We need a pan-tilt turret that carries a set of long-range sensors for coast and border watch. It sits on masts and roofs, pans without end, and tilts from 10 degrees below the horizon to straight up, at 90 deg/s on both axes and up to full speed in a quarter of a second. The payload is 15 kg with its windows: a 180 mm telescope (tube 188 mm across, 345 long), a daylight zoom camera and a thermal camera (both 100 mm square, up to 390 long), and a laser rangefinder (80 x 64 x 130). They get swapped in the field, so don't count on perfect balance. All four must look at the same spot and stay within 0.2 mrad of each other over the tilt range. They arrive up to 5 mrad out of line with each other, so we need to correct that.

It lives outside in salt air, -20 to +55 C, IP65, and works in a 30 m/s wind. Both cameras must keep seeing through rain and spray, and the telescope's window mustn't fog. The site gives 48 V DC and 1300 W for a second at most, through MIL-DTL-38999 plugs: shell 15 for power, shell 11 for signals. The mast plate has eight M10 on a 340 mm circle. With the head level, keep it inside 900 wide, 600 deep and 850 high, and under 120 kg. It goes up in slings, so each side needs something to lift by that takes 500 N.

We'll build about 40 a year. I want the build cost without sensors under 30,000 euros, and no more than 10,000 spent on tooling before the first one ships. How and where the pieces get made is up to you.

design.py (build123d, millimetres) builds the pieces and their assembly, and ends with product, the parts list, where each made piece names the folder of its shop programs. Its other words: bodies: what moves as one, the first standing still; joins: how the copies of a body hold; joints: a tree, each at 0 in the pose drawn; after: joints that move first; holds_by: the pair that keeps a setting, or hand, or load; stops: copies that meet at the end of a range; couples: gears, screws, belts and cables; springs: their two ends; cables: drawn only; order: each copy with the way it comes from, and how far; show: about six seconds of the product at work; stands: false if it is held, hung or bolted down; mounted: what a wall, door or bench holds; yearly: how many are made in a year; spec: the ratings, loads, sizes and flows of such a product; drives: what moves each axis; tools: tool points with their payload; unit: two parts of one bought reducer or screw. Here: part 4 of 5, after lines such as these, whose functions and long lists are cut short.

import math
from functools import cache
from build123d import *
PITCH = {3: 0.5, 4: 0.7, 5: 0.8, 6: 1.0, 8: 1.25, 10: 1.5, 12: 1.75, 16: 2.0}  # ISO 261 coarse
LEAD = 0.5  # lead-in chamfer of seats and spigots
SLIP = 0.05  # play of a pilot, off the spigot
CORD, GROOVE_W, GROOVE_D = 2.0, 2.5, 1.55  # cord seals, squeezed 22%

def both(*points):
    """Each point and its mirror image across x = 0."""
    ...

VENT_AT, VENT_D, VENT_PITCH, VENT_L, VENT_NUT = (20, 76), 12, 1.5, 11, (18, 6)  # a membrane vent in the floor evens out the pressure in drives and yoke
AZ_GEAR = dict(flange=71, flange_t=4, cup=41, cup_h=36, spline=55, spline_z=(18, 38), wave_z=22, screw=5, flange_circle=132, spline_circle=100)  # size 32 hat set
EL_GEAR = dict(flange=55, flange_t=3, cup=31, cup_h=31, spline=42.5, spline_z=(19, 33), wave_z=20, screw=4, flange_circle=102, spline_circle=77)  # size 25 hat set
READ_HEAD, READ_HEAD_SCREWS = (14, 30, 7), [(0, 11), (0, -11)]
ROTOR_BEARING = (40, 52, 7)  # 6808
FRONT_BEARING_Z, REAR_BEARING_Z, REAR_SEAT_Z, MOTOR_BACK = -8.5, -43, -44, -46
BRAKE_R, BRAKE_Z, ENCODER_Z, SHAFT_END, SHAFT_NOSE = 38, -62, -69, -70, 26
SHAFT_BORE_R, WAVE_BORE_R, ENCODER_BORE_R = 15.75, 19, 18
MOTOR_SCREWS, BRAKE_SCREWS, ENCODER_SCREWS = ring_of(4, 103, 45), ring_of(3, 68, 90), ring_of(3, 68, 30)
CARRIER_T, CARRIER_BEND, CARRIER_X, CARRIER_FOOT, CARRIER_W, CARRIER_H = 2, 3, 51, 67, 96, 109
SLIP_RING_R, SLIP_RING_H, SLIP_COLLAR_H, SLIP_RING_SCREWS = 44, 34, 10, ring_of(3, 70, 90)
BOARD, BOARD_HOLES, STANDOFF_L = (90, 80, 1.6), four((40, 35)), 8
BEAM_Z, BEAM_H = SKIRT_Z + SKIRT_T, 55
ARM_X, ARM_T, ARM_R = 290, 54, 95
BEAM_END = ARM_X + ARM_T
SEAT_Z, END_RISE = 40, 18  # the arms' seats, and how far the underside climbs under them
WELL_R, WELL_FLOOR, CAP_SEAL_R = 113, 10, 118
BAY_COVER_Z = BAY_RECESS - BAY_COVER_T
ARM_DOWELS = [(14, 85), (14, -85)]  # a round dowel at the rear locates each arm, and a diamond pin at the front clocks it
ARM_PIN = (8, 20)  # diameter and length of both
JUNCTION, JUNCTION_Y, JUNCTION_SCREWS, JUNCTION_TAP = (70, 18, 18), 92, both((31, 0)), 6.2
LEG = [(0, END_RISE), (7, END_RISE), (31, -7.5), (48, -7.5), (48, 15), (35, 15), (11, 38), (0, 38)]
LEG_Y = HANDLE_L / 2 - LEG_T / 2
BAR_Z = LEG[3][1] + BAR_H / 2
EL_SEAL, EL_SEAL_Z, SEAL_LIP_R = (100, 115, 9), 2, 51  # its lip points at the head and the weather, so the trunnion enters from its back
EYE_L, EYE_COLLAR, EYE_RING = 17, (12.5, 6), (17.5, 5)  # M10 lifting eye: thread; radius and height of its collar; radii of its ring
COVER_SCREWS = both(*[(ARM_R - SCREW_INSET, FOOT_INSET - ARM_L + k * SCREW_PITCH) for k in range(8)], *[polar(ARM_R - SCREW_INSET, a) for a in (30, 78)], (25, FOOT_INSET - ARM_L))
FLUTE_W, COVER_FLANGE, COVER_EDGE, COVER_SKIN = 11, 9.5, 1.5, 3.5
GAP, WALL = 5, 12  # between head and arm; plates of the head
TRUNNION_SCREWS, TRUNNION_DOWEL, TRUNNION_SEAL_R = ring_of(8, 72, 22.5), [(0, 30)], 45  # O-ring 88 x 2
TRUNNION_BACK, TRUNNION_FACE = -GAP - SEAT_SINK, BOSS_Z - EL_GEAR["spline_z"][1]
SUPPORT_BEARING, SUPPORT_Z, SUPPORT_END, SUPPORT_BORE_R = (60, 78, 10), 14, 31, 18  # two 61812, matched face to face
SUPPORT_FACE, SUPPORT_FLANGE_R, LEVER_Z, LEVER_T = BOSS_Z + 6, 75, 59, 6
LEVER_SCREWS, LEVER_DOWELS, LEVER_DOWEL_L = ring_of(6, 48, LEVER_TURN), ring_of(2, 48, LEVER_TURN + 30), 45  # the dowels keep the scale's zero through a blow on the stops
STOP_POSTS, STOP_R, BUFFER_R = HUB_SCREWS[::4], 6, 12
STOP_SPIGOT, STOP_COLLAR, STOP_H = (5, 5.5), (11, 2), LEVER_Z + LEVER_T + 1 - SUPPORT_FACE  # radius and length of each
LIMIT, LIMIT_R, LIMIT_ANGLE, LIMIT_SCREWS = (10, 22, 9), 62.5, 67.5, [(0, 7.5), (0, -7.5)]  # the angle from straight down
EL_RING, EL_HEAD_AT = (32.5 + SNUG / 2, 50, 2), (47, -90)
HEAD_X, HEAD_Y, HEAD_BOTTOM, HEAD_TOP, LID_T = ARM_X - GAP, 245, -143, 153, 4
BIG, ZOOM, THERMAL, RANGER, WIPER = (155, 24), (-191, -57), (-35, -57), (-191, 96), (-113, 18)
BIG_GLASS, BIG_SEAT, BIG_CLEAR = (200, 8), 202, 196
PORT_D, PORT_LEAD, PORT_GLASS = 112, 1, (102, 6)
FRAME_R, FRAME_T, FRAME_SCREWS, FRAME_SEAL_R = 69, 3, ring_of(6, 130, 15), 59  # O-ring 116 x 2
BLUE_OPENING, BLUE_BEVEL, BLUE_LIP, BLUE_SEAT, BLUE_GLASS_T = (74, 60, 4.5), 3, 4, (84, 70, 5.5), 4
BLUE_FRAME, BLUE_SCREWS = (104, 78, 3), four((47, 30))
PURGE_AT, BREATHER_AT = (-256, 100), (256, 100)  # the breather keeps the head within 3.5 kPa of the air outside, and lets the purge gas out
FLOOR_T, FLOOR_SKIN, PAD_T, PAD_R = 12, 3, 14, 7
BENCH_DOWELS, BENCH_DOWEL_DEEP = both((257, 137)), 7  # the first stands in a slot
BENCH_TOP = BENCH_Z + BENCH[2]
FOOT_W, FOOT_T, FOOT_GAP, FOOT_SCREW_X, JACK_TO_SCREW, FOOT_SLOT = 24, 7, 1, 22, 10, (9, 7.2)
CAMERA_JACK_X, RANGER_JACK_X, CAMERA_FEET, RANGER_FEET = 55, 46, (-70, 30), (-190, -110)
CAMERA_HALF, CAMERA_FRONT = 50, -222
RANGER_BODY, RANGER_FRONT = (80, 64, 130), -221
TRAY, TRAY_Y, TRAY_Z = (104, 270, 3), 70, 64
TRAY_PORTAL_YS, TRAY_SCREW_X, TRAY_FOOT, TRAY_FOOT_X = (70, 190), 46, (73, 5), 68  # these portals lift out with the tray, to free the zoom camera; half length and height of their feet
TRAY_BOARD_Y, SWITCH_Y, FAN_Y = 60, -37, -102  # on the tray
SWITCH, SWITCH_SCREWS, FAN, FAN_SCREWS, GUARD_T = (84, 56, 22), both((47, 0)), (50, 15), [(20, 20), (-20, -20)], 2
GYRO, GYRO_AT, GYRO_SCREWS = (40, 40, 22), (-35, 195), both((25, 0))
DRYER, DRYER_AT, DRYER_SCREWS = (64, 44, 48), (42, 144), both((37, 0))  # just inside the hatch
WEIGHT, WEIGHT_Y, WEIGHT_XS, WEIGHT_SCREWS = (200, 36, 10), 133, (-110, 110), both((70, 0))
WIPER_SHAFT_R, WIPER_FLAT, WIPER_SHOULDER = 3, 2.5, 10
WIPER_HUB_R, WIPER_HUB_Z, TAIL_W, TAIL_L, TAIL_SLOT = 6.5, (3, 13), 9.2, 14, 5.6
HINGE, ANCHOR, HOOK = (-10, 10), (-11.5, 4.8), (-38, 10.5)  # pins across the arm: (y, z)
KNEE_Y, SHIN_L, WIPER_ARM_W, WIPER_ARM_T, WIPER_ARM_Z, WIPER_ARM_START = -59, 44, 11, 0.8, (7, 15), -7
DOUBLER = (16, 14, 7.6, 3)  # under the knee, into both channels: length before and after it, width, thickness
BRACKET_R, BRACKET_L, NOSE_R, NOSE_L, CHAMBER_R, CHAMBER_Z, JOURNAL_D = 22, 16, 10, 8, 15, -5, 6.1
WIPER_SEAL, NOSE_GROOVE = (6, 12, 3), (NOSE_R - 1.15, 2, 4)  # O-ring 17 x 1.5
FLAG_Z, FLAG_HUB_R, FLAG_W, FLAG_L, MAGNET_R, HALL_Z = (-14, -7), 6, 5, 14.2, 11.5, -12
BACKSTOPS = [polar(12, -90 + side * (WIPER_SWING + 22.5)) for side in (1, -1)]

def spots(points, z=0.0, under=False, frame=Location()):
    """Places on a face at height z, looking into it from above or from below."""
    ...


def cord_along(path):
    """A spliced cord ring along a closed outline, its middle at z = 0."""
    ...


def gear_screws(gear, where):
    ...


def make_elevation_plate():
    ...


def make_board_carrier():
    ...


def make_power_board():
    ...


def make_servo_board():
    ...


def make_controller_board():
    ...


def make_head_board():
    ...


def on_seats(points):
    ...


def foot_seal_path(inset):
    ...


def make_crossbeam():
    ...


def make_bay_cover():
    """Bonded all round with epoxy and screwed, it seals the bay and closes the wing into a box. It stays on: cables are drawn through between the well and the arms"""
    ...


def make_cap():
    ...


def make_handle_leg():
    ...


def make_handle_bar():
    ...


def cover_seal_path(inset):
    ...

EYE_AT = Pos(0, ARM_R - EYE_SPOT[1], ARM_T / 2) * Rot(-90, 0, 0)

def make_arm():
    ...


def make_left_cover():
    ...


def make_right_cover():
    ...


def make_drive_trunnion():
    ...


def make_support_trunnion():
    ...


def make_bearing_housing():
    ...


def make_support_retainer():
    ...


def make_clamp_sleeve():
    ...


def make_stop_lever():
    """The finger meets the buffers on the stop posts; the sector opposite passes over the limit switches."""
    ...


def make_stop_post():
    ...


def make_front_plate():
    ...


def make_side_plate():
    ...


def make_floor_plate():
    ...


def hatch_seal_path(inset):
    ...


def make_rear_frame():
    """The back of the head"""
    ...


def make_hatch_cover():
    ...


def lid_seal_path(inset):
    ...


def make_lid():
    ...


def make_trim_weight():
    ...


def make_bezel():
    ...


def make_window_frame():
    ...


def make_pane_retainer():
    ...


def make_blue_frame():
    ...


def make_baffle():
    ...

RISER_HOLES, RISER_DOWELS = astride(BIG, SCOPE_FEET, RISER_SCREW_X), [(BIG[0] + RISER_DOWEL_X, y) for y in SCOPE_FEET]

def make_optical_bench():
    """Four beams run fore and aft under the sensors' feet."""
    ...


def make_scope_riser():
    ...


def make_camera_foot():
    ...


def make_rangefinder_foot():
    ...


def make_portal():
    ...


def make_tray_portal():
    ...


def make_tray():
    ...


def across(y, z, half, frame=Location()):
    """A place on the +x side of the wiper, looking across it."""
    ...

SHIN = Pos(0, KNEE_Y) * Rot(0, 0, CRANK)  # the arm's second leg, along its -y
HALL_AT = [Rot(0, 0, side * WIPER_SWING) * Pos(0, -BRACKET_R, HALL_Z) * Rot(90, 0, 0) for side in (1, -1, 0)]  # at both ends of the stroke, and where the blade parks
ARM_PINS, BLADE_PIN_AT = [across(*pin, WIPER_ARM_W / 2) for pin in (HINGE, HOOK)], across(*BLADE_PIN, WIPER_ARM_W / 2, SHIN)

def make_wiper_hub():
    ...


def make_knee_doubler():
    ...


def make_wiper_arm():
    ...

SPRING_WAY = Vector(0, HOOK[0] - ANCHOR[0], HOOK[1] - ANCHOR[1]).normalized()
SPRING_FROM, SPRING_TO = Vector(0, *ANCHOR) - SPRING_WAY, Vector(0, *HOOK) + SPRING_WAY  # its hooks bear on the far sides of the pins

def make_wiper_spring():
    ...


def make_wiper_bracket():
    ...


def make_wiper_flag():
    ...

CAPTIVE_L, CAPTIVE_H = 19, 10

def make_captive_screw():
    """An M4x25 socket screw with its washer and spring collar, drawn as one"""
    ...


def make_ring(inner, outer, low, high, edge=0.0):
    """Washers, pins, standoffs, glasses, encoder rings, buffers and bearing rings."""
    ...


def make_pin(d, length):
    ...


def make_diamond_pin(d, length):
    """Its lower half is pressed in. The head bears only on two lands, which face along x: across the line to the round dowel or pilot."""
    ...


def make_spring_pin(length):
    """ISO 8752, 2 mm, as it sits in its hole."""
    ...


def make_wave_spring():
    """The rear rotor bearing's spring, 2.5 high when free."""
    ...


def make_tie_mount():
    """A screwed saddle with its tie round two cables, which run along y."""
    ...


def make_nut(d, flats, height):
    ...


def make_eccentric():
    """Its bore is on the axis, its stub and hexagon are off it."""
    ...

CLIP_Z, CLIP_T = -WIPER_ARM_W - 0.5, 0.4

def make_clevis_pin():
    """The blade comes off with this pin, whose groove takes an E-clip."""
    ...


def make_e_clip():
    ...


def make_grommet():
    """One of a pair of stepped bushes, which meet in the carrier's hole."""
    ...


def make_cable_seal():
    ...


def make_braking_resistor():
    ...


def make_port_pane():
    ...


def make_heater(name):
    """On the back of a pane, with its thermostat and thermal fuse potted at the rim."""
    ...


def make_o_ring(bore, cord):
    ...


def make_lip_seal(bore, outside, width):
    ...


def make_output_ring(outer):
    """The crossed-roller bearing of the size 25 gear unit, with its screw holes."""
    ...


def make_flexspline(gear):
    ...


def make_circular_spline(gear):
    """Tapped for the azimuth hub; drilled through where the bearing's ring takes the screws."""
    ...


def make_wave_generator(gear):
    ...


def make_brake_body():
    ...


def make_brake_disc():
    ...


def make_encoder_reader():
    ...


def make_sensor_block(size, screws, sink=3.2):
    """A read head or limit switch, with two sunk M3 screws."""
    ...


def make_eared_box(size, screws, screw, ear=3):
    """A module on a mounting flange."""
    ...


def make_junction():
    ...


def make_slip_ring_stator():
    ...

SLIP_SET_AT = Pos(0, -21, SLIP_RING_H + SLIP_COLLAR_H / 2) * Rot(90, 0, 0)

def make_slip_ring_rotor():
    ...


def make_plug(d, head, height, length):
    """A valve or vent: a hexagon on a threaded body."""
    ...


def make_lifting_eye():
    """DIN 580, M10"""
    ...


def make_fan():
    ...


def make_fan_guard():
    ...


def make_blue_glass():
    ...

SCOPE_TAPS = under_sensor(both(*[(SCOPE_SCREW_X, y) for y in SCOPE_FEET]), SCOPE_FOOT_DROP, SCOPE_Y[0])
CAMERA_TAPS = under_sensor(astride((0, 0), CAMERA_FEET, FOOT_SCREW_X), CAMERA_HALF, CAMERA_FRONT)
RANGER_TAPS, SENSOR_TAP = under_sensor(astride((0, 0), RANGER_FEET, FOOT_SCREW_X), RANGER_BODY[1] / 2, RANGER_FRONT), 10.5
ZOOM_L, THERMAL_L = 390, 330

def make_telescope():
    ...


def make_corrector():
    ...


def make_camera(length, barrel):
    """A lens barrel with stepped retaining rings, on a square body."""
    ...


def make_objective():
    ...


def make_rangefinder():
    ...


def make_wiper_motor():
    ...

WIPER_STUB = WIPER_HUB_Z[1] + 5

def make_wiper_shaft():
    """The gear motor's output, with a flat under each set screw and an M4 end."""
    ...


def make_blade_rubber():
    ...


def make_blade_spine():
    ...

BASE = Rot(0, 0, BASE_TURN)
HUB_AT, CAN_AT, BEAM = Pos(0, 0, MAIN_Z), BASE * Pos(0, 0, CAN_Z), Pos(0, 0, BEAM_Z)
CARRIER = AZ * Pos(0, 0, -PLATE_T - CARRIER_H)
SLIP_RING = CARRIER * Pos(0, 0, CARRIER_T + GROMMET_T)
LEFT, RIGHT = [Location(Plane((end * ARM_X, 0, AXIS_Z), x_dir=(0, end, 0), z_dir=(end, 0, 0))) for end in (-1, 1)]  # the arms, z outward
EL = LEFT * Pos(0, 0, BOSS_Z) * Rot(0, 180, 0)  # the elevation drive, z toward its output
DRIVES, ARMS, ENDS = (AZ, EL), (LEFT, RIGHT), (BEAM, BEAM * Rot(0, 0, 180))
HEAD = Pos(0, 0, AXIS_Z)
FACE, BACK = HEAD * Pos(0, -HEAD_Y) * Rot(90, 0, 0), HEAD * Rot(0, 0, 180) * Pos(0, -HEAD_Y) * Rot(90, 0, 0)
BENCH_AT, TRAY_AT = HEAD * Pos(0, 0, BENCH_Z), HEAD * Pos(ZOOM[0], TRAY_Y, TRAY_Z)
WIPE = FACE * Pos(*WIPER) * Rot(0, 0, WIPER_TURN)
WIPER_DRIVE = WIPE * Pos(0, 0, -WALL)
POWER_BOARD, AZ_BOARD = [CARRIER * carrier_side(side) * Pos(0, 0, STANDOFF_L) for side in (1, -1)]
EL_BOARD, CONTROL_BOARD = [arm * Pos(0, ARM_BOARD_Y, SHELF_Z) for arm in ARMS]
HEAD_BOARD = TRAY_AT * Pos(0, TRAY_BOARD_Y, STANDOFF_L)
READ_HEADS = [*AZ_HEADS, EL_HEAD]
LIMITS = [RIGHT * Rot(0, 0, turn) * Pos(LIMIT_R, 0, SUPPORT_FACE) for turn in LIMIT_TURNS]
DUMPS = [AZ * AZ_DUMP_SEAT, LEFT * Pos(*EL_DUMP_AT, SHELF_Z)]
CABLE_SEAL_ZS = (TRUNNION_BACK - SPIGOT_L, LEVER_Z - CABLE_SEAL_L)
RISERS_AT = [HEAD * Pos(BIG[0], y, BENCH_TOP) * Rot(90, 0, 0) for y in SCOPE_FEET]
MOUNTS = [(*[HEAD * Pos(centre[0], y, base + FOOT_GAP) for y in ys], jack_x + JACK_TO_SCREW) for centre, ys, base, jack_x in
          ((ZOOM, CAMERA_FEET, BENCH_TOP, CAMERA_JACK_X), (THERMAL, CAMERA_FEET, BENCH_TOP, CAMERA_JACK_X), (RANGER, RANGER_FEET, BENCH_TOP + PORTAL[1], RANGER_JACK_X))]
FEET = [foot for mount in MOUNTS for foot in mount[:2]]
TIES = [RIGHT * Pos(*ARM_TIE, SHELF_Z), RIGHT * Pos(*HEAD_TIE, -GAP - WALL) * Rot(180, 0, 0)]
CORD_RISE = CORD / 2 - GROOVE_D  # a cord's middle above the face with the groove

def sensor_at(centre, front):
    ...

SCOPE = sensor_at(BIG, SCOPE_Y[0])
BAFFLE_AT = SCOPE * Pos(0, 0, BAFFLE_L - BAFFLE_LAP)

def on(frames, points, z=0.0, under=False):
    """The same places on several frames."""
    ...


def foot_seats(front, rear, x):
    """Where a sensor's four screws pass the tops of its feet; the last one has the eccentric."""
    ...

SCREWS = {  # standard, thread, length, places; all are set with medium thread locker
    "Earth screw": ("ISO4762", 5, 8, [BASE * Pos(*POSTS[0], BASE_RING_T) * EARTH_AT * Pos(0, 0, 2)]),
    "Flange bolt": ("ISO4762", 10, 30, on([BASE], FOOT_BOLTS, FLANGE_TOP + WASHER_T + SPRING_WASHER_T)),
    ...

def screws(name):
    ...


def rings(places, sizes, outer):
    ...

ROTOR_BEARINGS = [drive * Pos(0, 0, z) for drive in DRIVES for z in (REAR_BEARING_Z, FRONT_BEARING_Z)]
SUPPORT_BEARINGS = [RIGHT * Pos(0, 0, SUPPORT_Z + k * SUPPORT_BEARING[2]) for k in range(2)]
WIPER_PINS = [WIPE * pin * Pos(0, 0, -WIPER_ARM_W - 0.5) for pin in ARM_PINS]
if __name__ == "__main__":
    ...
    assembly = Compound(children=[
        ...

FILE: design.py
        *rings(ROTOR_BEARINGS, ROTOR_BEARING, False),  # Rotor bearing inner
        *[drive * Pos(0, 0, REAR_SEAT_Z) * make_wave_spring() for drive in DRIVES],  # Wave spring
        *[drive * make_brake_body() for drive in DRIVES],  # Brake body

        *[drive * make_brake_disc() for drive in DRIVES],  # Brake disc
        *[drive * make_encoder_reader() for drive in DRIVES],  # Motor encoder reader
        *[drive * make_ring(ENCODER_BORE_R, 24, ENCODER_Z + 1, BRAKE_Z, LEAD) for drive in DRIVES],  # Motor encoder ring
        *[p * make_sensor_block(READ_HEAD, tuple(READ_HEAD_SCREWS)) for p in READ_HEADS],  # Read head
        *[p * make_braking_resistor() for p in DUMPS],  # Braking resistor
        CARRIER * make_board_carrier(),  # Board carrier-1
        *[p * make_grommet() for p in on([CARRIER], SLIP_RING_SCREWS, CARRIER_T) + on([CARRIER], SLIP_RING_SCREWS, 0, True)],  # Slip ring grommet
        SLIP_RING * make_slip_ring_stator(),  # Slip ring stator-1
        SLIP_RING * make_slip_ring_rotor(),  # Slip ring rotor-1
        *[p * make_ring(1.5, 2.1, 0, STANDOFF_L) for p in on([POWER_BOARD, AZ_BOARD, HEAD_BOARD], BOARD_HOLES, -STANDOFF_L)],  # Standoff
        POWER_BOARD * make_power_board(),  # Power board-1
        *[p * make_servo_board() for p in (AZ_BOARD, EL_BOARD)],  # Servo board
        CONTROL_BOARD * make_controller_board(),  # Controller board-1
        HEAD_BOARD * make_head_board(),  # Head board-1
        BEAM * make_crossbeam(),  # Crossbeam-1
        *[end * Pos(0, 0, BAY_COVER_Z) * make_bay_cover() for end in ENDS],  # Bay cover
        BEAM * Pos(0, JUNCTION_Y, WELL_FLOOR) * make_junction(),  # Junction-1
        BEAM * Pos(0, 0, BEAM_H + CORD_RISE) * make_o_ring(2 * CAP_SEAL_R - CORD, CORD),  # Cap O-ring-1
        BEAM * Pos(0, 0, BEAM_H) * make_cap(),  # Cap-1
        *[end * Pos(BEAM_END, y) * Rot(90, 0, 0) * make_handle_leg() for end in ENDS for y in (LEG_Y, -LEG_Y)],  # Handle leg
        *[end * Pos(BEAM_END + LEG[3][0], 0, BAR_Z) * Rot(0, 90, 90) * make_handle_bar() for end in ENDS],  # Handle bar
        *[p * make_pin(*ARM_PIN) for p in on([BEAM], on_seats(ARM_DOWELS[:1]), SEAT_Z - ARM_PIN[1] / 2)],  # Arm dowel
        *[p * make_diamond_pin(*ARM_PIN) for p in on([BEAM], on_seats(ARM_DOWELS[1:]), SEAT_Z - ARM_PIN[1] / 2)],  # Arm diamond pin
        *[end * Pos(0, 0, SEAT_Z + CORD_RISE) * cord_along(foot_seal_path) for end in ENDS],  # Foot O-ring
        *[arm * make_arm() for arm in ARMS],  # Arm
        *[arm * EYE_AT * make_lifting_eye() for arm in ARMS],  # Lifting eye
        *[p * make_tie_mount() for p in TIES],  # Tie mount
        *[arm * Pos(0, 0, EL_SEAL_Z + EL_SEAL[2]) * Rot(180, 0, 0) * make_lip_seal(*EL_SEAL) for arm in ARMS],  # Trunnion seal
        *[arm * Pos(0, 0, ARM_T + CORD_RISE) * cord_along(cover_seal_path) for arm in ARMS],  # Cover cord
        LEFT * Pos(0, 0, ARM_T) * make_left_cover(),  # Left cover-1
        RIGHT * Pos(0, 0, ARM_T) * make_right_cover(),  # Right cover-1
        *[p * make_captive_screw() for p in on(ARMS, COVER_SCREWS, ARM_T + COVER_FLANGE)],  # Cover screw
        EL * make_elevation_plate(),  # Elevation plate-1
        EL * make_flexspline(EL_GEAR),  # Elevation flexspline-1
        EL * make_circular_spline(EL_GEAR),  # Elevation circular spline-1
        EL * make_wave_generator(EL_GEAR),  # Elevation wave generator-1
        EL * make_output_ring(True),  # Output bearing outer-1
        EL * make_output_ring(False),  # Output bearing inner-1
        LEFT * make_drive_trunnion(),  # Drive trunnion-1
        RIGHT * make_support_trunnion(),  # Support trunnion-1
        *[p * make_pin(4, 12) for p in on(ARMS, TRUNNION_DOWEL, TRUNNION_BACK - 6)],  # Trunnion dowel
        *rings(SUPPORT_BEARINGS, SUPPORT_BEARING, True),  # Support bearing outer
        *rings(SUPPORT_BEARINGS, SUPPORT_BEARING, False),  # Support bearing inner
        RIGHT * make_bearing_housing(),  # Bearing housing-1
        RIGHT * make_support_retainer(),  # Support retainer-1
        RIGHT * make_clamp_sleeve(),  # Clamp sleeve-1
        RIGHT * Pos(0, 0, LEVER_Z) * make_stop_lever(),  # Stop lever-1
        *[p * make_pin(6, LEVER_DOWEL_L) for p in on([RIGHT], LEVER_DOWELS, LEVER_Z + LEVER_T - LEVER_DOWEL_L)],  # Lever dowel
        *[RIGHT * Pos(0, 0, z) * make_cable_seal() for z in CABLE_SEAL_ZS],  # Cable seal
        RIGHT * Pos(0, 0, LEVER_Z - EL_RING[2]) * make_ring(*EL_RING[:2], 0, EL_RING[2]),  # Elevation encoder ring-1
        *[p * make_stop_post() for p in on([RIGHT], STOP_POSTS, SUPPORT_FACE)],  # Stop post
        *[p * make_ring(STOP_R + SLIP / 2, BUFFER_R, STOP_COLLAR[1], STOP_H, LEAD) for p in on([RIGHT], STOP_POSTS, SUPPORT_FACE)],  # Stop buffer
        *[p * make_sensor_block(LIMIT, tuple(LIMIT_SCREWS), 4.5) for p in LIMITS],  # Limit switch
        FACE * make_front_plate(),  # Front plate-1
        *[arm * Pos(0, 0, -GAP) * make_side_plate() for arm in ARMS],  # Side plate
        *[arm * Pos(0, 0, TRUNNION_BACK + CORD_RISE) * make_o_ring(2 * TRUNNION_SEAL_R - CORD, CORD) for arm in ARMS],  # Trunnion O-ring
        HEAD * Pos(0, 0, HEAD_BOTTOM) * make_floor_plate(),  # Floor plate-1
        BACK * make_rear_frame(),  # Rear frame-1
        BACK * Pos(0, 0, CORD_RISE) * cord_along(hatch_seal_path),  # Hatch cord-1
        BACK * make_hatch_cover(),  # Hatch cover-1
        BACK * Pos(*PURGE_AT) * make_plug(10, 14, 14, WALL),  # Purge valve-1
        BACK * Pos(*BREATHER_AT) * make_plug(16, 22, 14, WALL),  # Breather valve-1
        *[BACK * Pos(x, WEIGHT_Y, -WALL - WEIGHT[2]) * make_trim_weight() for x in WEIGHT_XS],  # Trim weight
        HEAD * Pos(0, 0, HEAD_TOP - CORD_RISE) * cord_along(lid_seal_path),  # Lid cord-1
        HEAD * Pos(0, 0, HEAD_TOP) * make_lid(),  # Lid-1
        FACE * Pos(*BIG) * make_ring(0, BIG_GLASS[0] / 2, -BIG_GLASS[1], 0, 0.3),  # Large window-1
        FACE * Pos(*BIG, -BIG_GLASS[1]) * make_heater("Large"),  # Large heater-1
        FACE * Pos(*BIG) * make_bezel(),  # Bezel-1
        FACE * Pos(*ZOOM) * make_window_frame(),  # Zoom frame-1
        FACE * Pos(*THERMAL) * make_window_frame(),  # Thermal frame-1
        *[FACE * Pos(*c, -WALL - CORD_RISE) * make_o_ring(2 * FRAME_SEAL_R - CORD, CORD) for c in (ZOOM, THERMAL)],  # Frame O-ring
        FACE * Pos(*ZOOM) * make_port_pane(),  # Zoom window-1
        FACE * Pos(*THERMAL) * make_port_pane(),  # Thermal window-1
        *[FACE * Pos(*c) * make_pane_retainer() for c in (ZOOM, THERMAL)],  # Pane retainer
        FACE * Pos(*ZOOM, -PORT_GLASS[1]) * make_heater("Zoom"),  # Zoom heater-1
        FACE * Pos(*THERMAL, -PORT_GLASS[1]) * make_heater("Thermal"),  # Thermal heater-1
        FACE * Pos(*RANGER, -BLUE_LIP - BLUE_GLASS_T) * make_blue_glass(),  # Blue window-1
        FACE * Pos(*RANGER, -WALL - BLUE_FRAME[2]) * make_blue_frame(),  # Blue frame-1
        BENCH_AT * make_optical_bench(),  # Optical bench-1
        *[p * make_pin(6, 16) for p in on([HEAD], BENCH_DOWELS, HEAD_BOTTOM + FLOOR_T - BENCH_DOWEL_DEEP)],  # Bench dowel
        *[p * make_scope_riser() for p in RISERS_AT],  # Scope riser
        *[p * make_pin(4, 12) for p in on([HEAD], RISER_DOWELS, BENCH_TOP - 6)],  # Riser dowel
        SCOPE * make_telescope(),  # Telescope-1
        SCOPE * make_corrector(),  # Telescope corrector-1
        BAFFLE_AT * make_baffle(),  # Baffle-1
        *[p * make_camera_foot() for p in FEET[:4]],  # Camera foot
        *[p * make_rangefinder_foot() for p in FEET[4:]],  # Rangefinder foot
        *[p * Pos(0, 0, -FOOT_GAP - 6) * make_pin(4, 12) for p in FEET[::2]],  # Foot dowel
        *[p * make_ring(2.65, 5, 0, 1) for mount in MOUNTS for p in on(mount[:1], both((mount[2], 0)), -FOOT_GAP) + foot_seats(*mount)[:3]],  # Foot washer
        *[foot_seats(*mount)[3] * make_eccentric() for mount in MOUNTS],  # Eccentric
        sensor_at(ZOOM, CAMERA_FRONT) * make_camera(ZOOM_L, 135),  # Zoom camera-1
        sensor_at(ZOOM, CAMERA_FRONT) * make_objective(),  # Zoom objective-1
        sensor_at(THERMAL, CAMERA_FRONT) * make_camera(THERMAL_L, 135),  # Thermal camera-1
        sensor_at(THERMAL, CAMERA_FRONT) * make_objective(),  # Thermal objective-1
        *[HEAD * Pos(RANGER[0], y, BENCH_TOP) * Rot(90, 0, 0) * make_portal() for y in RANGER_FEET],  # Portal
        *[HEAD * Pos(ZOOM[0], y, BENCH_TOP) * Rot(90, 0, 0) * make_tray_portal() for y in TRAY_PORTAL_YS],  # Tray portal
        sensor_at(RANGER, RANGER_FRONT) * make_rangefinder(),  # Rangefinder-1
        TRAY_AT * make_tray(),  # Tray-1
        TRAY_AT * Pos(0, SWITCH_Y, TRAY[2]) * make_eared_box(SWITCH, SWITCH_SCREWS, 3),  # Network switch-1
        TRAY_AT * Pos(0, FAN_Y, TRAY[2]) * make_fan(),  # Fan-1
        TRAY_AT * Pos(0, FAN_Y, TRAY[2] + FAN[1]) * make_fan_guard(),  # Fan guard-1
        HEAD * Pos(*GYRO_AT, BENCH_TOP) * make_eared_box(GYRO, GYRO_SCREWS, 4),  # Gyro-1
        HEAD * Pos(*DRYER_AT, BENCH_TOP) * Rot(0, 0, 90) * make_eared_box(DRYER, DRYER_SCREWS, 4),  # Desiccator-1
        WIPER_DRIVE * make_wiper_bracket(),  # Wiper bracket-1
        WIPER_DRIVE * Pos(0, 0, sum(NOSE_GROOVE[1:]) / 2) * make_o_ring(17, 1.5),  # Wiper O-ring-1
        WIPER_DRIVE * Pos(0, 0, NOSE_L - 3.2) * make_lip_seal(*WIPER_SEAL),  # Wiper seal-1
        *[p * make_pin(3, 10) for p in on([WIPER_DRIVE], BACKSTOPS, -10.5)],  # Backstop pin
        *[WIPER_DRIVE * p * make_ring(0, 2, -6.5, 1) for p in HALL_AT],  # Hall switch
        WIPER_DRIVE * Pos(0, 0, -BRACKET_L) * make_wiper_motor(),  # Wiper motor-1
        WIPE * make_wiper_shaft(),  # Wiper shaft-1
        WIPER_DRIVE * make_wiper_flag(),  # Wiper flag-1
        WIPER_DRIVE * Pos(0, -MAGNET_R, FLAG_Z[0]) * make_ring(0, 1.5, 0, 2, 0.15),  # Flag magnet-1
        WIPE * make_wiper_hub(),  # Wiper hub-1
        WIPE * Pos(0, 0, WIPER_HUB_Z[1]) * make_nut(4, 7, 3.2),  # Wiper nut-1
        WIPE * across(*ANCHOR, -4) * make_spring_pin(8),  # Anchor pin-1
        WIPE * make_wiper_arm(),  # Wiper arm-1
        WIPE * Pos(0, 0, WIPER_ARM_Z[1] - WIPER_ARM_T - DOUBLER[3]) * make_knee_doubler(),  # Knee doubler-1
        *[p * make_spring_pin(12) for p in WIPER_PINS],  # Wiper pin
        WIPE * BLADE_PIN_AT * make_clevis_pin(),  # Blade pin-1
        WIPE * BLADE_PIN_AT * Pos(0, 0, CLIP_Z) * make_e_clip(),  # Blade clip-1
        WIPE * Location(Plane(SPRING_FROM, x_dir=(1, 0, 0), z_dir=SPRING_WAY)) * make_wiper_spring(),  # Wiper spring-1
        WIPE * SHIN * make_blade_spine(),  # Blade spine-1
        WIPE * SHIN * make_blade_rubber(),  # Blade rubber-1
        *screws("Earth screw"),  # Earth screw
        *screws("Flange bolt"),  # Flange bolt
        *screws("Collar screw"),  # Collar screw
        *screws("Lug screw"),  # Lug screw
        *screws("Outer clamp screw"),  # Outer clamp screw
        *screws("Inner clamp screw"),  # Inner clamp screw
        *screws("Hub screw"),  # Hub screw
        *screws("Azimuth gear screw"),  # Azimuth gear screw
        *screws("Azimuth plate screw"),  # Azimuth plate screw
        *screws("Motor screw"),  # Motor screw
        *screws("Retainer screw"),  # Retainer screw
        *screws("Resistor screw"),  # Resistor screw
        *screws("Brake screw"),  # Brake screw
        *screws("Encoder screw"),  # Encoder screw
        *screws("Read head screw"),  # Read head screw
        *screws("Carrier screw"),  # Carrier screw
        *screws("Slip ring screw"),  # Slip ring screw
        *screws("Slip ring set screw"),  # Slip ring set screw
        *screws("Board screw"),  # Board screw
        *screws("Socket screw"),  # Socket screw
        *screws("Can screw"),  # Can screw
        *screws("Beam bolt"),  # Beam bolt
        *screws("Junction screw"),  # Junction screw
        *screws("Bay screw"),  # Bay screw
        *screws("Cap screw"),  # Cap screw
        *screws("Arm bolt"),  # Arm bolt
        *screws("Leg screw"),  # Leg screw
        *screws("Bar screw"),  # Bar screw
        *screws("Elevation gear screw"),  # Elevation gear screw
        *screws("Spline screw"),  # Spline screw
        *screws("Elevation plate screw"),  # Elevation plate screw
        *screws("Trunnion screw"),  # Trunnion screw
        *screws("Support retainer screw"),  # Support retainer screw
        *screws("Housing screw"),  # Housing screw
        *screws("Stop screw"),  # Stop screw
        *screws("Lever screw"),  # Lever screw
        *screws("Limit screw"),  # Limit screw
        *screws("Tie screw"),  # Tie screw
        *screws("Bezel screw"),  # Bezel screw
        *screws("Port screw"),  # Port screw
        *screws("Frame screw"),  # Frame screw
        *screws("Wiper motor screw"),  # Wiper motor screw
        *screws("Hub set screw"),  # Hub set screw
        *screws("Flag set screw"),  # Flag set screw
        *screws("Baffle screw"),  # Baffle screw
        *screws("Telescope screw"),  # Telescope screw
        *screws("Riser screw"),  # Riser screw
        *screws("Camera screw"),  # Camera screw
        *screws("Portal screw"),  # Portal screw
        *screws("Rangefinder screw"),  # Rangefinder screw
        *screws("Jack screw"),  # Jack screw
        *screws("Foot screw"),  # Foot screw
        *screws("Tray portal screw"),  # Tray portal screw
        *screws("Tray screw"),  # Tray screw
        *screws("Switch screw"),  # Switch screw
        *screws("Fan screw"),  # Fan screw
        *screws("Gyro screw"),  # Gyro screw
        *screws("Desiccator screw"),  # Desiccator screw
        *screws("Bench screw"),  # Bench screw
        *screws("Weight screw"),  # Weight screw
        *screws("Hatch screw"),  # Hatch screw
        *screws("Lid screw"),  # Lid screw
    ])


# ================================================================ product
def at(frame, x=0.0, y=0.0, z=0.0):
    return [round(v, 2) for v in (frame * Pos(x, y, z)).position]


def way(frame, x=0.0, y=0.0, z=1.0):
    return [round(v, 4) for v in ((frame * Pos(x, y, z)).position - frame.position).normalized()]


def copies(name, count=None, first=1):
    """The names of a piece's copies; of a screw, all of them."""
    return [f"{name}-{k}" for k in range(first, first + (count or len(SCREWS[name][3])))]


def share(name, part, parts=2):
    """The copies of a screw that belong to the first, second ... of several like units."""
    count = len(SCREWS[name][3]) // parts
    return copies(name, count, (part - 1) * count + 1)


def one(*names):
    return [f"{name}-1" for name in names]


def every(*names):
    return [copy for name in names for copy in copies(name)]


def made(name, material, finish):
    return {name: {"folder": name.lower().replace(" ", "_"), "material": material, "finish": finish}}


def bought(what, finish, material, grams, threads=()):
    return {"bought": what, "finish": finish, "material": material, "grams": grams, **({"threads": list(threads)} if threads else {})}


def threads(places, d, depth, male=False, pitch=None):
    return [{"male": male, "d": d, "pitch": pitch or PITCH[d], "from": at(p), "to": at(p, z=-depth)} for p in places]


ALUMINIUM, SHEET, STAINLESS, STEEL, ALLOY = "aluminium 6061-T6", "aluminium 5052-H32", "stainless steel 304", "mild steel S235", "alloy steel 42CrMo4"
SPRING_STEEL = "stainless spring steel 301"
WHITE, BLACK, CLEAR_ANODISED = "white paint", "#2c2c30 paint", "aluminium"
MADE = [
    (STEEL, WHITE, ["Base ring", "Top ring", "Post", "Earth post"]),
    (STEEL, "zinc steel", ["Stop lever", "Trim weight"]),
    (STEEL, "blackened steel", ["Inner clamp", "Bearing retainer"]),
    (ALLOY, "blackened steel", ["Rotor shaft", "Stop post"]),
    (ALLOY, "nickel", ["Hub"]),
    (STAINLESS, "stainless steel", ["Stow lug", "Azimuth tube", "Drive trunnion", "Support trunnion", "Wiper hub", "Wiper arm", "Knee doubler", "Wiper spring"]),
    (ALUMINIUM, WHITE, ["Mounting flange", "Azimuth housing", "Can", "Skirt", "Crossbeam", "Cap", "Handle leg", "Handle bar", "Arm", "Left cover", "Right cover", "Front plate", "Side plate", "Floor plate", "Rear frame", "Lid"]),
    (ALUMINIUM, CLEAR_ANODISED, ["Outer clamp", "Azimuth plate", "Elevation plate", "Motor housing", "Bearing housing", "Support retainer", "Clamp sleeve", "Blue frame", "Wiper bracket", "Wiper flag"]),
    (ALUMINIUM, BLACK, ["Bezel", "Pane retainer", "Baffle", "Optical bench", "Scope riser", "Camera foot", "Rangefinder foot", "Portal", "Tray portal"]),
    (SHEET, WHITE, ["Bay cover", "Hatch cover"]),
    (SHEET, CLEAR_ANODISED, ["Board carrier", "Tray"]),
    ("FR4", "green", ["Power board", "Servo board", "Controller board", "Head board"]),
]
AZ_SET, EL_SET = "strain wave reducer set size 32, hat type, 100:1, 137 N m", "strain wave reducer unit size 25 with crossed roller bearing, hat type, 100:1, 67 N m"
MAIN_BEARING = "crossed roller bearing RB16025UU, 160x220x25, preloaded and sealed"
SMALL_BEARING, LARGE_BEARING = "ball bearing 6808-2RS, 40x52x7", "ball bearing 61812-2RS, 60x78x10, one of a pair matched face to face with light preload"
MOTOR, BRAKE = "frameless torque motor 85x13, 48 V 230 W, 1.43 N m", "spring-applied hollow brake 24 V 8 W, 3 N m"
ENCODER, SLIP_RING_UNIT = "hollow motor encoder 5 V, 17 bit", "slip ring 60 V, 4 x 12 A, 8 signals and Ethernet, with a Micro-D socket"
WIPER_MOTOR, BLADE = "gear motor 24 V 6 W, 25 rpm, 0.8 N m", "wiper blade 137, silicone on a stainless spine"
TELESCOPE, ZOOM_CAMERA, THERMAL_CAMERA = "telescope 180 f/10 with network camera 12 V 8 W", "daylight zoom network camera 20-750, 12 V 12 W", "thermal network camera 640x512, 24 V 25 W"
# Class 12.9 (countersunk 10.9), where friction carries a drive's peak torque or the main bearing's inner ring is clamped; all other screws are stainless A4-70.
HIGH_TENSILE = ["Inner clamp screw", "Hub screw", "Azimuth gear screw", "Azimuth plate screw", "Beam bolt", "Elevation gear screw", "Spline screw", "Elevation plate screw", "Trunnion screw", "Stop screw", "Lever screw"]
PIECES = {
    **{name: entry for material, finish, names in MADE for piece in names for name, entry in made(piece, material, finish).items()},
    "Zoom frame": {"folder": "window_frame", "material": ALUMINIUM, "finish": "black paint"},
    "Thermal frame": {"folder": "window_frame", "material": ALUMINIUM, "finish": WHITE},
    **{name: {"bought": f"{standard} M{d}x{length}", "finish": "blackened steel" if name in HIGH_TENSILE else "stainless steel"} for name, (standard, d, length, _) in SCREWS.items()},
    **{name: {"bought": size, "finish": "stainless steel"} for name, size in {
        "Earth washer": "ISO7089 M5", "Flange washer": "ISO7089 M10", "Wiper nut": "ISO4032 M4", "Standoff": "STANDOFF M3x8",
        "Arm dowel": "ISO2338 8x20", "Trunnion dowel": "ISO2338 4x12", "Backstop pin": "ISO2338 3x10", "Lever dowel": f"ISO2338 6x{LEVER_DOWEL_L}", "Bench dowel": "ISO2338 6x16",
        "Riser dowel": "ISO2338 4x12", "Foot dowel": "ISO2338 4x12", "Foot washer": "ISO7089 M5", "Vent nut": f"ISO4035 M{VENT_D}x{VENT_PITCH}", "Blade clip": "DIN6799 1.5"}.items()},
    "Anchor pin": bought("slotted spring pin ISO 8752 2x8, 2.3 free", "stainless steel", SPRING_STEEL, 0.1), "Wiper pin": bought("slotted spring pin ISO 8752 2x12, 2.3 free", "stainless steel", SPRING_STEEL, 0.2),
    "Hub dowel": bought("diamond locating pin 6x24, ground, shank 6 p6 x 12, head 5.97 with lands of 1.2", "stainless steel", STAINLESS, 4),
    "Arm diamond pin": bought("diamond locating pin 8x20, ground, shank 8 p6 x 10, head 7.97 with lands of 1.6", "stainless steel", STAINLESS, 6),
    "Wave spring": {**bought("wave spring washer 47x51.5x0.4, 2.5 free, 150 N", "blackened steel", "spring steel", 1), "flexible": True},
    "Tie mount": bought("screw-on cable tie mount with tie", "black plastic", "PA6", 2),
    "Blade pin": bought("clevis pin 2 x 12.5 with a groove for a clip", "stainless steel", STAINLESS, 0.4),
    "Eccentric": bought("eccentric spacer M5, 10 across flats, 0.8 throw", "stainless steel", STAINLESS, 3),
    "Stop buffer": bought("polyurethane buffer sleeve 24 x 12 x 15, 95 Shore A", "#b5321f rubber", "TPE", 6),
    "Slip ring grommet": bought("half of a damping grommet for M3, silicone 30 Shore A, 5 N/mm a pair", "grey rubber", "silicone", 0.3),
    "Cable seal": bought("split cup grommet 36 x 12 for two 5 mm cables, 37 free", "black rubber", "rubber EPDM", 8),
    "Braking resistor": bought("wirewound braking resistor 3.9 ohm 25 W, aluminium housed", "#c9a227 paint", ALUMINIUM, 14),
    "Flag magnet": {"bought": "MAGNET 3x2"},
    **{f"{name} O-ring": {"bought": f"ORING {size}"} for name, size in {"Can": "204x2", "Clamp": "230x2", "Skirt": "160x2", "Cap": "234x2", "Trunnion": "88x2", "Frame": "116x2", "Wiper": "17x1.5"}.items()},
    "Foot O-ring": bought("O-ring 50 x 2 EPDM", "black rubber", "rubber EPDM", 0.6),
    **{f"{name} gasket": bought(f"flange gasket for MIL-DTL-38999 shell {shell}, conductive silicone", "grey rubber", "silicone", 1) for name, shell in (("Power", 15), ("Signal", 11))},
    "Cover screw": bought("socket screw M4x25 with captive washer and spring collar, A4", "stainless steel", STAINLESS, 4, threads([Location()], 4, CAPTIVE_L, True)),
    "Lock washer": bought("lock washer DIN 7980 M10, A4", "stainless steel", STAINLESS, 2),
    "Lug washer": bought("lock washer DIN 7980 M4, A4", "stainless steel", STAINLESS, 0.2),
    "Cover cord": bought("sealing cord 2 mm EPDM, spliced, 1095 long", "black rubber", "rubber EPDM", 4),
    "Hatch cord": bought("sealing cord 2 mm EPDM, spliced, 1330 long", "black rubber", "rubber EPDM", 5),
    "Lid cord": bought("sealing cord 2 mm EPDM, spliced, 2035 long", "black rubber", "rubber EPDM", 8),
    "Azimuth seal": bought("rotary lip seal 175x200x7", "black rubber", "rubber FKM", 60),
    "Trunnion seal": bought("rotary lip seal 100x115x9", "black rubber", "rubber FKM", 30),
    "Wiper seal": bought("rotary lip seal 6x12x3", "black rubber", "rubber FKM", 1),
    "Signal socket": bought("MIL-DTL-38999 receptacle connector 11-35 with dust cap, 13 contacts", "#6b5a4c paint", ALUMINIUM, 28),
    "Power socket": bought("MIL-DTL-38999 receptacle connector 15-4 with dust cap, 48 V 46 A on two 23 A contacts a pole", "#6b5a4c paint", ALUMINIUM, 45),

    "Main bearing outer": bought(MAIN_BEARING, "steel", "bearing steel 100Cr6", 1600), "Main bearing inner": bought(MAIN_BEARING, "steel", "bearing steel 100Cr6", 1540),
    "Output bearing outer": bought(EL_SET, "steel", "bearing steel 100Cr6", 330),
    "Output bearing inner": bought(EL_SET, "steel", "bearing steel 100Cr6", 280, threads(spots(gear_screws(EL_GEAR, "spline"), EL_GEAR["spline_z"][0]), 4, 15)),
    "Rotor bearing outer": bought(SMALL_BEARING, "steel", "bearing steel 100Cr6", 17), "Rotor bearing inner": bought(SMALL_BEARING, "steel", "bearing steel 100Cr6", 16),
    "Support bearing outer": bought(LARGE_BEARING, "steel", "bearing steel 100Cr6", 55), "Support bearing inner": bought(LARGE_BEARING, "steel", "bearing steel 100Cr6", 50),
    "Azimuth flexspline": bought(AZ_SET, "steel", ALLOY, 210), "Azimuth wave generator": bought(AZ_SET, "steel", ALLOY, 330),
    "Azimuth circular spline": bought(AZ_SET, "blackened steel", "ductile iron", 540, threads(spots(gear_screws(AZ_GEAR, "spline"), AZ_GEAR["spline_z"][1]), 5, 20)),
    "Elevation flexspline": bought(EL_SET, "steel", ALLOY, 110), "Elevation wave generator": bought(EL_SET, "steel", ALLOY, 170), "Elevation circular spline": bought(EL_SET, "blackened steel", "ductile iron", 240),
    "Stator": bought(MOTOR, "copper", "electrical steel M270-35A", 300), "Rotor": bought(MOTOR, "blackened steel", STEEL, 80),
    "Brake body": bought(BRAKE, "blackened steel", STEEL, 290, threads(spots(ENCODER_SCREWS, BRAKE_Z, under=True), 3, 7)), "Brake disc": bought(BRAKE, "steel", STEEL, 55),
    "Motor encoder reader": bought(ENCODER, "#1d5a35 plastic", "FR4", 25), "Motor encoder ring": bought(ENCODER, "steel", "stainless steel 430", 30),
    "Azimuth encoder ring": bought("absolute magnetic scale ring 157x173, 20 bit", "steel", "stainless steel 430", 85),
    "Elevation encoder ring": bought("absolute magnetic scale ring 65x100, 20 bit", "steel", "stainless steel 430", 60),
    "Read head": bought("absolute encoder read head 5 V 0.6 W, BiSS-C", "#27408b plastic", "PBT-GF30", 8),
    "Limit switch": bought("inductive proximity switch 12 V, normally closed", "#d9a514 plastic", "PBT-GF30", 5),
    "Hall switch": bought("Hall sensor 5 V, 4 mm barrel", "black plastic", "PBT-GF30", 1),
    "Slip ring stator": bought(SLIP_RING_UNIT, BLACK, ALUMINIUM, 330, threads(spots(SLIP_RING_SCREWS, under=True), 3, 7)),
    "Slip ring rotor": bought(SLIP_RING_UNIT, "brass", "brass C360", 140, threads([SLIP_SET_AT], 4, 6)),
    "Junction": bought("terminal block, 8 two-tier ways, 300 V 20 A", "grey plastic", "PA6 V0", 45),
    "Purge valve": bought("nitrogen purge valve M10 with bonded seal", "stainless steel", STAINLESS, 16, threads([Location()], 10, WALL, True)),
    "Breather valve": bought("two-way breather valve M16 with bonded seal, opens at 3.5 kPa", "aluminium", ALUMINIUM, 14, threads([Location()], 16, WALL, True)),
    "Vent": bought("membrane vent plug M12x1.5 with its O-ring, IP67", "stainless steel", STAINLESS, 14, threads([Location()], VENT_D, VENT_L, True, VENT_PITCH)),
    "Lifting eye": bought("lifting eye bolt DIN 580 M10, A4, rated 230 kg", "stainless steel", STAINLESS, 110, threads([Location()], 10, EYE_L, True)),
    "Desiccator": bought("desiccant cassette with 90 g of molecular sieve", "aluminium", ALUMINIUM, 125),
    "Large window": bought("coated optical window 200 x 8", "clear", "glass", 630),
    "Zoom window": bought("coated optical window 107 x 6, stepped to 102", "clear", "glass", 131),
    "Thermal window": bought("germanium window 107 x 6, stepped to 102, hard carbon coated", "#4a3b42 plastic", "glass", 278),
    "Blue window": bought("1535 nm filter window 84 x 70 x 4", "#1583e0 plastic", "glass", 58),
    "Large heater": bought("clear ITO heater glass 195 x 0.4, optically bonded, 48 V 30 W with thermostat and thermal fuse", "clear", "glass", 31),
    "Zoom heater": bought("clear ITO heater glass 101 x 0.4, optically bonded, 48 V 12 W with thermostat and thermal fuse", "clear", "glass", 9),
    "Thermal heater": bought("foil heater ring 88 x 101, 48 V 12 W with thermostat and thermal fuse", "black plastic", "PET", 2),
    "Telescope": bought(TELESCOPE, BLACK, ALUMINIUM, 5200, threads(SCOPE_TAPS, 6, 9)), "Telescope corrector": bought(TELESCOPE, "#141416 plastic", "glass", 650),
    "Zoom camera": bought(ZOOM_CAMERA, BLACK, ALUMINIUM, 3100, threads(CAMERA_TAPS, 5, SENSOR_TAP)), "Zoom objective": bought(ZOOM_CAMERA, "#33443f plastic", "glass", 60),
    "Thermal camera": bought(THERMAL_CAMERA, "dark grey paint", ALUMINIUM, 2900, threads(CAMERA_TAPS, 5, SENSOR_TAP)), "Thermal objective": bought(THERMAL_CAMERA, "#4a3b42 plastic", "glass", 130),
    "Rangefinder": bought("eye-safe laser rangefinder 1535 nm, 12 V 10 W", BLACK, ALUMINIUM, 850, threads(RANGER_TAPS, 5, SENSOR_TAP)),
    "Gyro": bought("two-axis rate gyro 5 V 1.5 W", "#c9772b paint", ALUMINIUM, 70),
    "Network switch": bought("five-port Ethernet module 12 V 3 W", "dark grey paint", ALUMINIUM, 120),
    "Fan": bought("fan 12 V 1.5 W, 50 x 15", "black plastic", "PBT-GF30", 28), "Fan guard": bought("finger guard 50 x 50", "zinc steel", STEEL, 6),
    "Wiper motor": bought(WIPER_MOTOR, "zinc steel", STEEL, 150),
    "Wiper shaft": bought(WIPER_MOTOR, "stainless steel", STAINLESS, 12, threads([Pos(0, 0, WIPER_STUB)], 4, WIPER_STUB - WIPER_SHOULDER, True)),
    "Blade spine": bought(BLADE, "stainless steel", STAINLESS, 14), "Blade rubber": bought(BLADE, "#e4dcda rubber", "silicone", 5),
}


def rotor_body(n, axis):
    return [f"{name}-{n}" for name in ("Rotor shaft", "Rotor", "Brake disc", "Motor encoder ring")] + copies("Rotor bearing inner", 2, 2 * n - 1) + one(f"{axis} wave generator")


BODIES = {
    "base": one("Base ring"),
    "yoke": one("Hub", "Main bearing inner", "Inner clamp", "Azimuth encoder ring", "Skirt", "Hub dowel", "Azimuth tube", "Azimuth circular spline", "Slip ring rotor", "Crossbeam", "Junction", "Cap O-ring", "Cap",
                "Left cover", "Right cover", "Controller board", "Elevation plate", "Elevation flexspline", "Output bearing outer", "Bearing housing", "Support retainer", "Tie mount", "Tie screw")
    + [f"{name}-2" for name in ("Motor housing", "Stator", "Brake body", "Motor encoder reader", "Wave spring", "Bearing retainer", "Braking resistor", "Servo board")] + ["Read head-3"] + share("Read head screw", 3, 3)
    + [c for name in ("Skirt O-ring", "Bay cover", "Handle bar", "Lifting eye", "Foot O-ring", "Arm", "Arm dowel", "Arm diamond pin", "Trunnion seal", "Cover cord", "Support bearing outer", "Stop post", "Stop buffer", "Limit switch") for c in copies(name, 2)]
    + copies("Handle leg", 4) + copies("Rotor bearing outer", 2, 3) + copies("Cover screw", 2 * len(COVER_SCREWS)) + copies("Board screw", 8, 9)
    + [c for name in ("Motor screw", "Brake screw", "Encoder screw", "Retainer screw", "Resistor screw") for c in share(name, 2)]
    + every("Inner clamp screw", "Hub screw", "Slip ring set screw", "Beam bolt", "Junction screw", "Bay screw", "Cap screw", "Arm bolt", "Leg screw", "Bar screw", "Elevation gear screw",
            "Elevation plate screw", "Support retainer screw", "Housing screw", "Stop screw", "Limit screw"),
    "head": one("Front plate", "Floor plate", "Rear frame", "Hatch cord", "Hatch cover", "Purge valve", "Breather valve", "Desiccator", "Lid cord", "Lid", "Large window", "Large heater", "Bezel", "Zoom frame", "Thermal frame", "Zoom window",
                "Thermal window", "Zoom heater", "Thermal heater", "Blue window", "Blue frame", "Optical bench", "Telescope", "Telescope corrector", "Baffle", "Zoom camera", "Zoom objective", "Thermal camera", "Thermal objective", "Rangefinder", "Tray",
                "Network switch", "Fan", "Fan guard", "Gyro", "Head board", "Wiper bracket", "Wiper O-ring", "Wiper seal", "Wiper motor", "Elevation circular spline", "Output bearing inner", "Drive trunnion",
                "Support trunnion", "Clamp sleeve", "Stop lever", "Elevation encoder ring")
    + [c for name in ("Side plate", "Trunnion O-ring", "Trim weight", "Frame O-ring", "Pane retainer", "Scope riser", "Rangefinder foot", "Portal", "Tray portal", "Backstop pin", "Trunnion dowel", "Lever dowel", "Bench dowel",
                      "Riser dowel", "Cable seal", "Support bearing inner") for c in copies(name, 2)]
    + [c for name in ("Hall switch", "Foot dowel", "Eccentric") for c in copies(name, 3)] + copies("Camera foot", 4) + copies("Foot washer", 15)
    + ["Tie mount-2", "Tie screw-2"] + copies("Standoff", 4, 9) + share("Board screw", 5, 5)
    + every("Spline screw", "Trunnion screw", "Lever screw", "Bezel screw", "Frame screw", "Wiper motor screw", "Baffle screw", "Telescope screw", "Camera screw", "Portal screw", "Rangefinder screw", "Tray screw",
            "Port screw", "Riser screw", "Jack screw", "Foot screw", "Tray portal screw", "Desiccator screw", "Switch screw", "Fan screw", "Gyro screw", "Bench screw", "Weight screw", "Hatch screw", "Lid screw"),
    "azimuth rotor": rotor_body(1, "Azimuth"),
    "elevation rotor": rotor_body(2, "Elevation"),
    "wiper hub": one("Wiper hub", "Wiper shaft", "Wiper flag", "Flag magnet", "Flag set screw", "Hub set screw", "Wiper nut", "Anchor pin"),
    "wiper arm": one("Wiper arm", "Knee doubler", "Blade pin", "Blade clip") + copies("Wiper pin", 2),
    "wiper blade": one("Blade spine", "Blade rubber"),
}


def motor_joins(n, axis):
    shaft, rear, front = f"Rotor shaft-{n}", 2 * n - 1, 2 * n
    return [[f"Stator-{n}", f"Motor housing-{n}", "glue"], [f"Rotor-{n}", shaft, "glue"], [f"Motor encoder ring-{n}", shaft, "glue"], [f"Brake disc-{n}", shaft, "press"], [f"{axis} wave generator-1", shaft, "press"],
            [f"Rotor bearing inner-{rear}", shaft, "press"], [f"Rotor bearing inner-{front}", shaft, "press"]]


ALL_POSTS = copies("Post", 7) + one("Earth post")
JOINS = [
    *[[post, ring, "weld"] for post in ALL_POSTS for ring in one("Base ring", "Top ring")],  # MAG fillets
    *[[side, plate, "weld"] for side in copies("Side plate", 2) for plate in one("Front plate", "Floor plate", "Rear frame")],  # TIG, from inside
    *[["Floor plate-1", plate, "weld"] for plate in one("Front plate", "Rear frame")],
    *motor_joins(1, "Azimuth"), *motor_joins(2, "Elevation"),
    *[[*one(a, b), "press"] for a, b in (("Main bearing inner", "Hub"), ("Azimuth seal", "Outer clamp"), ("Hub dowel", "Hub"),
                                         ("Wiper seal", "Wiper bracket"), ("Anchor pin", "Wiper hub"))],
    *[[*one(a, b), "glue"] for a, b in (("Azimuth tube", "Hub"), ("Azimuth encoder ring", "Inner clamp"), ("Elevation encoder ring", "Stop lever"), ("Large window", "Front plate"), ("Large heater", "Large window"), ("Zoom window", "Zoom frame"),
                                        ("Thermal window", "Thermal frame"), ("Blue window", "Front plate"), ("Zoom heater", "Zoom window"), ("Thermal heater", "Thermal window"), ("Flag magnet", "Wiper flag"))],
    *[[f"Stop buffer-{n}", f"Stop post-{n}", "glue"] for n in (1, 2)],
    *[[cover, "Crossbeam-1", "glue"] for cover in copies("Bay cover", 2)],  # toughened epoxy paste on primed faces, 0.1 to 0.2 thick
    [*one("Knee doubler", "Wiper arm"), "weld"],  # TIG, along both edges of the bare web
    *[[dowel, seat, "press"] for name, seats in (("Lever", one("Support trunnion") * 2), ("Bench", one("Floor plate") * 2), ("Riser", one("Optical bench") * 2), ("Foot", one("Optical bench", "Optical bench", "Portal")))
      for dowel, seat in zip(copies(f"{name} dowel", len(seats)), seats)],
    *[[seal, seat, "press"] for seal, seat in zip(copies("Cable seal", 2), one("Support trunnion", "Clamp sleeve"))],
    *[[standoff, "Board carrier-1" if k < 8 else "Tray-1", "press"] for k, standoff in enumerate(copies("Standoff", 12))],  # clinched, with their heads sunk flush in the sheet
    *[[dowel, "Crossbeam-1", "press"] for dowel in copies("Arm dowel", 2) + copies("Arm diamond pin", 2)],
    *[[f"Trunnion seal-{n}", f"Arm-{n}", "press"] for n in (1, 2)],
    *[[f"Trunnion dowel-{n}", trunnion, "press"] for n, trunnion in enumerate(one("Drive trunnion", "Support trunnion"), 1)],
    *[[ring, "Support trunnion-1", "press"] for ring in copies("Support bearing inner", 2)],
    *[[pin, "Wiper bracket-1", "press"] for pin in copies("Backstop pin", 2)],
    *[[switch, "Wiper bracket-1", "glue"] for switch in copies("Hall switch", 3)],
    *[[pin, "Wiper arm-1", "press"] for pin in copies("Wiper pin", 2)],
]

UP, DOWN, FRONT, REAR, TO_LEFT, TO_RIGHT = [0, 0, 1], [0, 0, -1], [0, -1, 0], [0, 1, 0], [-1, 0, 0], [1, 0, 0]


def put(names, source=None, travel=60):
    """A step of the assembly; a single name stands for its first copy, or for all copies of a screw."""
    if isinstance(names, str):
        names = [names] if names[0] == "@" or names[-1].isdigit() else copies(names) if names in SCREWS else one(names)
    return {"put": names, **({"from": source, "travel": travel} if source else {})}


def group(name, source, travel, *steps):
    return [{"group": name, "steps": list(steps)}, put("@" + name, source, travel)]


def bearing(name, n):
    return [f"{name} inner-{n}", f"{name} outer-{n}"]


def motor_steps(n, axis, front, back):
    """The magnet ring is bonded to its shaft first; the stator then slides over it on a mandrel in the hollow shaft."""
    return [put(f"{axis} plate"), put(bearing("Rotor bearing", 2 * n), back), put(f"Bearing retainer-{n}", back), put(share("Retainer screw", n), back),
            *group(f"{axis.lower()} rotor", back, 110, put(f"Rotor shaft-{n}"), put(f"Rotor-{n}", back), put(bearing("Rotor bearing", 2 * n - 1), back)),
            *group(f"{axis.lower()} stator", back, 80, put(f"Motor housing-{n}"), put(f"Wave spring-{n}", front), put(f"Stator-{n}", front)), put(share("Motor screw", n), back),
            put([f"Brake body-{n}", f"Brake disc-{n}"], back), put(share("Brake screw", n), back), put([f"Motor encoder reader-{n}", f"Motor encoder ring-{n}"], back), put(share("Encoder screw", n), back)]


def mount_steps(n, sensor, feet, fixings, travel):
    """A sensor gets its feet, and is set down on its dowel and washers."""
    return [put(f"Foot dowel-{n}", UP, travel), put(copies("Foot washer", 2, 5 * n - 4), UP, travel),
            *group(f"sensor {n}", UP, travel, put(sensor), put(feet, DOWN), put(fixings, DOWN), put(share("Jack screw", n, 3), UP)),
            *[put(names, UP, travel) for names in (copies("Foot washer", 3, 5 * n - 2), f"Eccentric-{n}", share("Foot screw", n, 3))]]


FLAT_OUT, BOARD_OUT, BOARD_IN = way(BASE, 0, -1, 0), way(POWER_BOARD), way(AZ_BOARD)
ORDER = [
    put("Base ring"), put(ALL_POSTS, UP), put("Top ring", UP),
    *[put(name, BOARD_OUT) for name in ("Earth washer-1", "Earth washer-2", "Earth screw")],
    *group("azimuth unit", UP, 200,
           put("Azimuth housing"), put("Mounting flange", DOWN, 110), put("Collar screw", DOWN), put("Stow lug", UP), put(copies("Lug washer", 4), UP), put("Lug screw", UP),
           *group("spindle", UP, 80, put("Hub"), put("Hub dowel", UP), put(bearing("Main bearing", 1), DOWN), put("Inner clamp", DOWN), put("Inner clamp screw", DOWN), put("Azimuth encoder ring", DOWN)),
           put("Clamp O-ring", UP), put("Outer clamp", UP), put("Outer clamp screw", UP), put("Azimuth seal", UP),
           *group("azimuth drive", DOWN, 150, *motor_steps(1, "Azimuth", UP, DOWN),
                  put(one("Azimuth flexspline", "Azimuth wave generator", "Azimuth circular spline"), UP), put("Azimuth gear screw", UP), put(copies("Read head", 2), UP), put(copies("Read head screw", 4), UP),
                  put("Braking resistor", DOWN), put(share("Resistor screw", 1), DOWN, 80),
                  *group("carrier", DOWN, 130, put("Board carrier"), put(copies("Standoff", 4), BOARD_IN, 20), put(copies("Standoff", 4, 5), BOARD_OUT, 20),
                         put(copies("Slip ring grommet", 3), UP, 120), put(copies("Slip ring grommet", 3, 4), DOWN, 10), put(one("Slip ring stator", "Slip ring rotor"), UP, 120), put("Slip ring screw", DOWN)),
                  put("Carrier screw", DOWN, 130), put("Power board", BOARD_OUT), put(share("Board screw", 1, 5), BOARD_OUT), put("Servo board-1", BOARD_IN), put(share("Board screw", 2, 5), BOARD_IN)),
           put("Azimuth plate screw", DOWN, 130), put("Hub screw", UP), put("Azimuth tube", UP, 170), put("Slip ring set screw", FLAT_OUT),
           *group("can", DOWN, 100, put("Can"), put("Can O-ring", UP), put("Vent", DOWN), put("Vent nut", UP, 90),
                  put(one("Signal gasket", "Power gasket"), FLAT_OUT), put(one("Signal socket", "Power socket"), FLAT_OUT), put("Socket screw", FLAT_OUT)),
           put("Can screw", DOWN, 90)),
    put(copies("Flange washer", 8), UP), put(copies("Lock washer", 8), UP), put("Flange bolt", UP), *group("skirt", UP, 60, put("Skirt"), put("Skirt O-ring", DOWN)),
    *group("yoke frame", UP, 60,
           put("Crossbeam"), put("Skirt O-ring-2", DOWN), put(copies("Bay cover", 2), DOWN), put("Bay screw", DOWN), put(copies("Arm dowel", 2), UP), put(copies("Arm diamond pin", 2), UP),
           put(copies("Foot O-ring", 2), UP), put(copies("Arm", 2), UP), put("Arm bolt", DOWN), put(copies("Lifting eye", 2), UP), put("Trunnion seal-1", TO_LEFT), put("Trunnion seal-2", TO_RIGHT),
           *[step for n, out in ((1, TO_RIGHT), (2, TO_LEFT)) for step in (put(copies("Handle leg", 2, 2 * n - 1), out), put(share("Leg screw", n), out), put(f"Handle bar-{n}", out), put(share("Bar screw", n), out))]),
    put("Beam bolt", UP), put("Junction", UP), put("Junction screw", UP), put("Cap O-ring", UP), put("Cap", UP), put("Cap screw", UP),
    *group("head box", UP, 320,
           put("Floor plate"), put("Side plate-1", TO_LEFT), put("Side plate-2", TO_RIGHT), put("Front plate", FRONT), put("Rear frame", REAR),
           put("Trunnion O-ring-1", TO_LEFT), put("Trunnion O-ring-2", TO_RIGHT), put("Large window", FRONT), put("Large heater", REAR), put("Bezel", FRONT), put("Bezel screw", FRONT),
           put(copies("Frame O-ring", 2), REAR),
           *[step for n, name in enumerate(("Zoom", "Thermal"), 1) for step in
             group(name.lower() + " port", REAR, 40, put(f"{name} frame"), put(f"{name} window", REAR), put(f"{name} heater", REAR), put(f"Pane retainer-{n}", REAR))],
           put("Port screw", REAR), put(copies("Bench dowel", 2), UP, 300),
           put("Blue window", REAR), put("Blue frame", REAR), put("Frame screw", REAR),
           *group("wiper drive", REAR, 60,
                  put(one("Wiper motor", "Wiper shaft")), *group("flag", FRONT, 60, put("Wiper flag"), put("Flag magnet", REAR, 10)), put("Flag set screw", way(WIPE, 0, 1, 0)),
                  *group("wiper bracket", FRONT, 60, put("Wiper bracket"), put(copies("Backstop pin", 2), REAR), put("Wiper seal", FRONT), put("Wiper O-ring", FRONT),
                         *[put(f"Hall switch-{n}", way(WIPER_DRIVE * p), 20) for n, p in enumerate(HALL_AT, 1)])),
           put("Wiper motor screw", REAR, 80),
           *group("wiper", FRONT, 40,
                  put("Wiper hub"), *group("wiper arm", FRONT, 60, put("Wiper arm"), put("Knee doubler", REAR)), put("Wiper spring", REAR, 20),
                  put("Anchor pin", way(WIPE, 1, 0, 0), 20), put(copies("Wiper pin", 2), way(WIPE, 1, 0, 0), 20),
                  put(one("Blade spine", "Blade rubber"), REAR), put("Blade pin", way(WIPE * BLADE_PIN_AT), 20), put("Blade clip", way(WIPE * BLADE_PIN_AT, 1, 0, 0), 10)),
           put("Wiper nut", FRONT), put("Hub set screw", way(WIPE, 0, 1, 0), 20),
           put(copies("Trim weight", 2), FRONT), put("Weight screw", FRONT)),
    *group("elevation drive", TO_LEFT, 100, *motor_steps(2, "Elevation", TO_RIGHT, TO_LEFT),
           put(one("Elevation flexspline", "Elevation wave generator", "Elevation circular spline") + bearing("Output bearing", 1), TO_RIGHT), put("Elevation gear screw", TO_RIGHT),
           *group("drive trunnion", TO_RIGHT, 60, put("Drive trunnion"), put("Trunnion dowel-1", TO_RIGHT)), put("Spline screw", TO_RIGHT)),
    put("Elevation plate screw", TO_LEFT, 80), put(share("Trunnion screw", 1), TO_RIGHT),
    *group("support", TO_RIGHT, 90, put("Support trunnion"), put("Trunnion dowel-2", TO_LEFT), put(copies("Lever dowel", 2), TO_RIGHT),
           *group("support bearing", TO_RIGHT, 70, put("Bearing housing"),
                  *[put(names, TO_LEFT) for names in (bearing("Support bearing", 2), bearing("Support bearing", 1), "Support retainer", "Support retainer screw")])),
    put(share("Trunnion screw", 2), TO_LEFT),
    *[put(names, TO_RIGHT) for names in ("Housing screw", copies("Stop post", 2), copies("Stop buffer", 2), "Stop screw", "Read head-3", share("Read head screw", 3, 3),
                                         copies("Limit switch", 2), "Limit screw", "Clamp sleeve")],
    *group("lever", TO_RIGHT, 40, put("Stop lever"), put("Elevation encoder ring", TO_LEFT)),
    put("Lever screw", TO_RIGHT), put("Cable seal-1", TO_LEFT, 20), put("Cable seal-2", TO_RIGHT, 30),
    *group("bench", UP, 320,
           put("Optical bench"), put(copies("Riser dowel", 2), UP), *mount_steps(1, one("Zoom camera", "Zoom objective"), copies("Camera foot", 2), share("Camera screw", 1), 60),
           put(copies("Portal", 2), UP, 200), put("Portal screw", DOWN)),
    put("Bench screw", UP, 300),
    *mount_steps(2, one("Thermal camera", "Thermal objective"), copies("Camera foot", 2, 3), share("Camera screw", 2), 300),
    *mount_steps(3, one("Rangefinder"), copies("Rangefinder foot", 2), "Rangefinder screw", 120),
    put("Desiccator", UP, 300), put("Desiccator screw", UP, 300),  # before the telescope, whose tube overhangs it
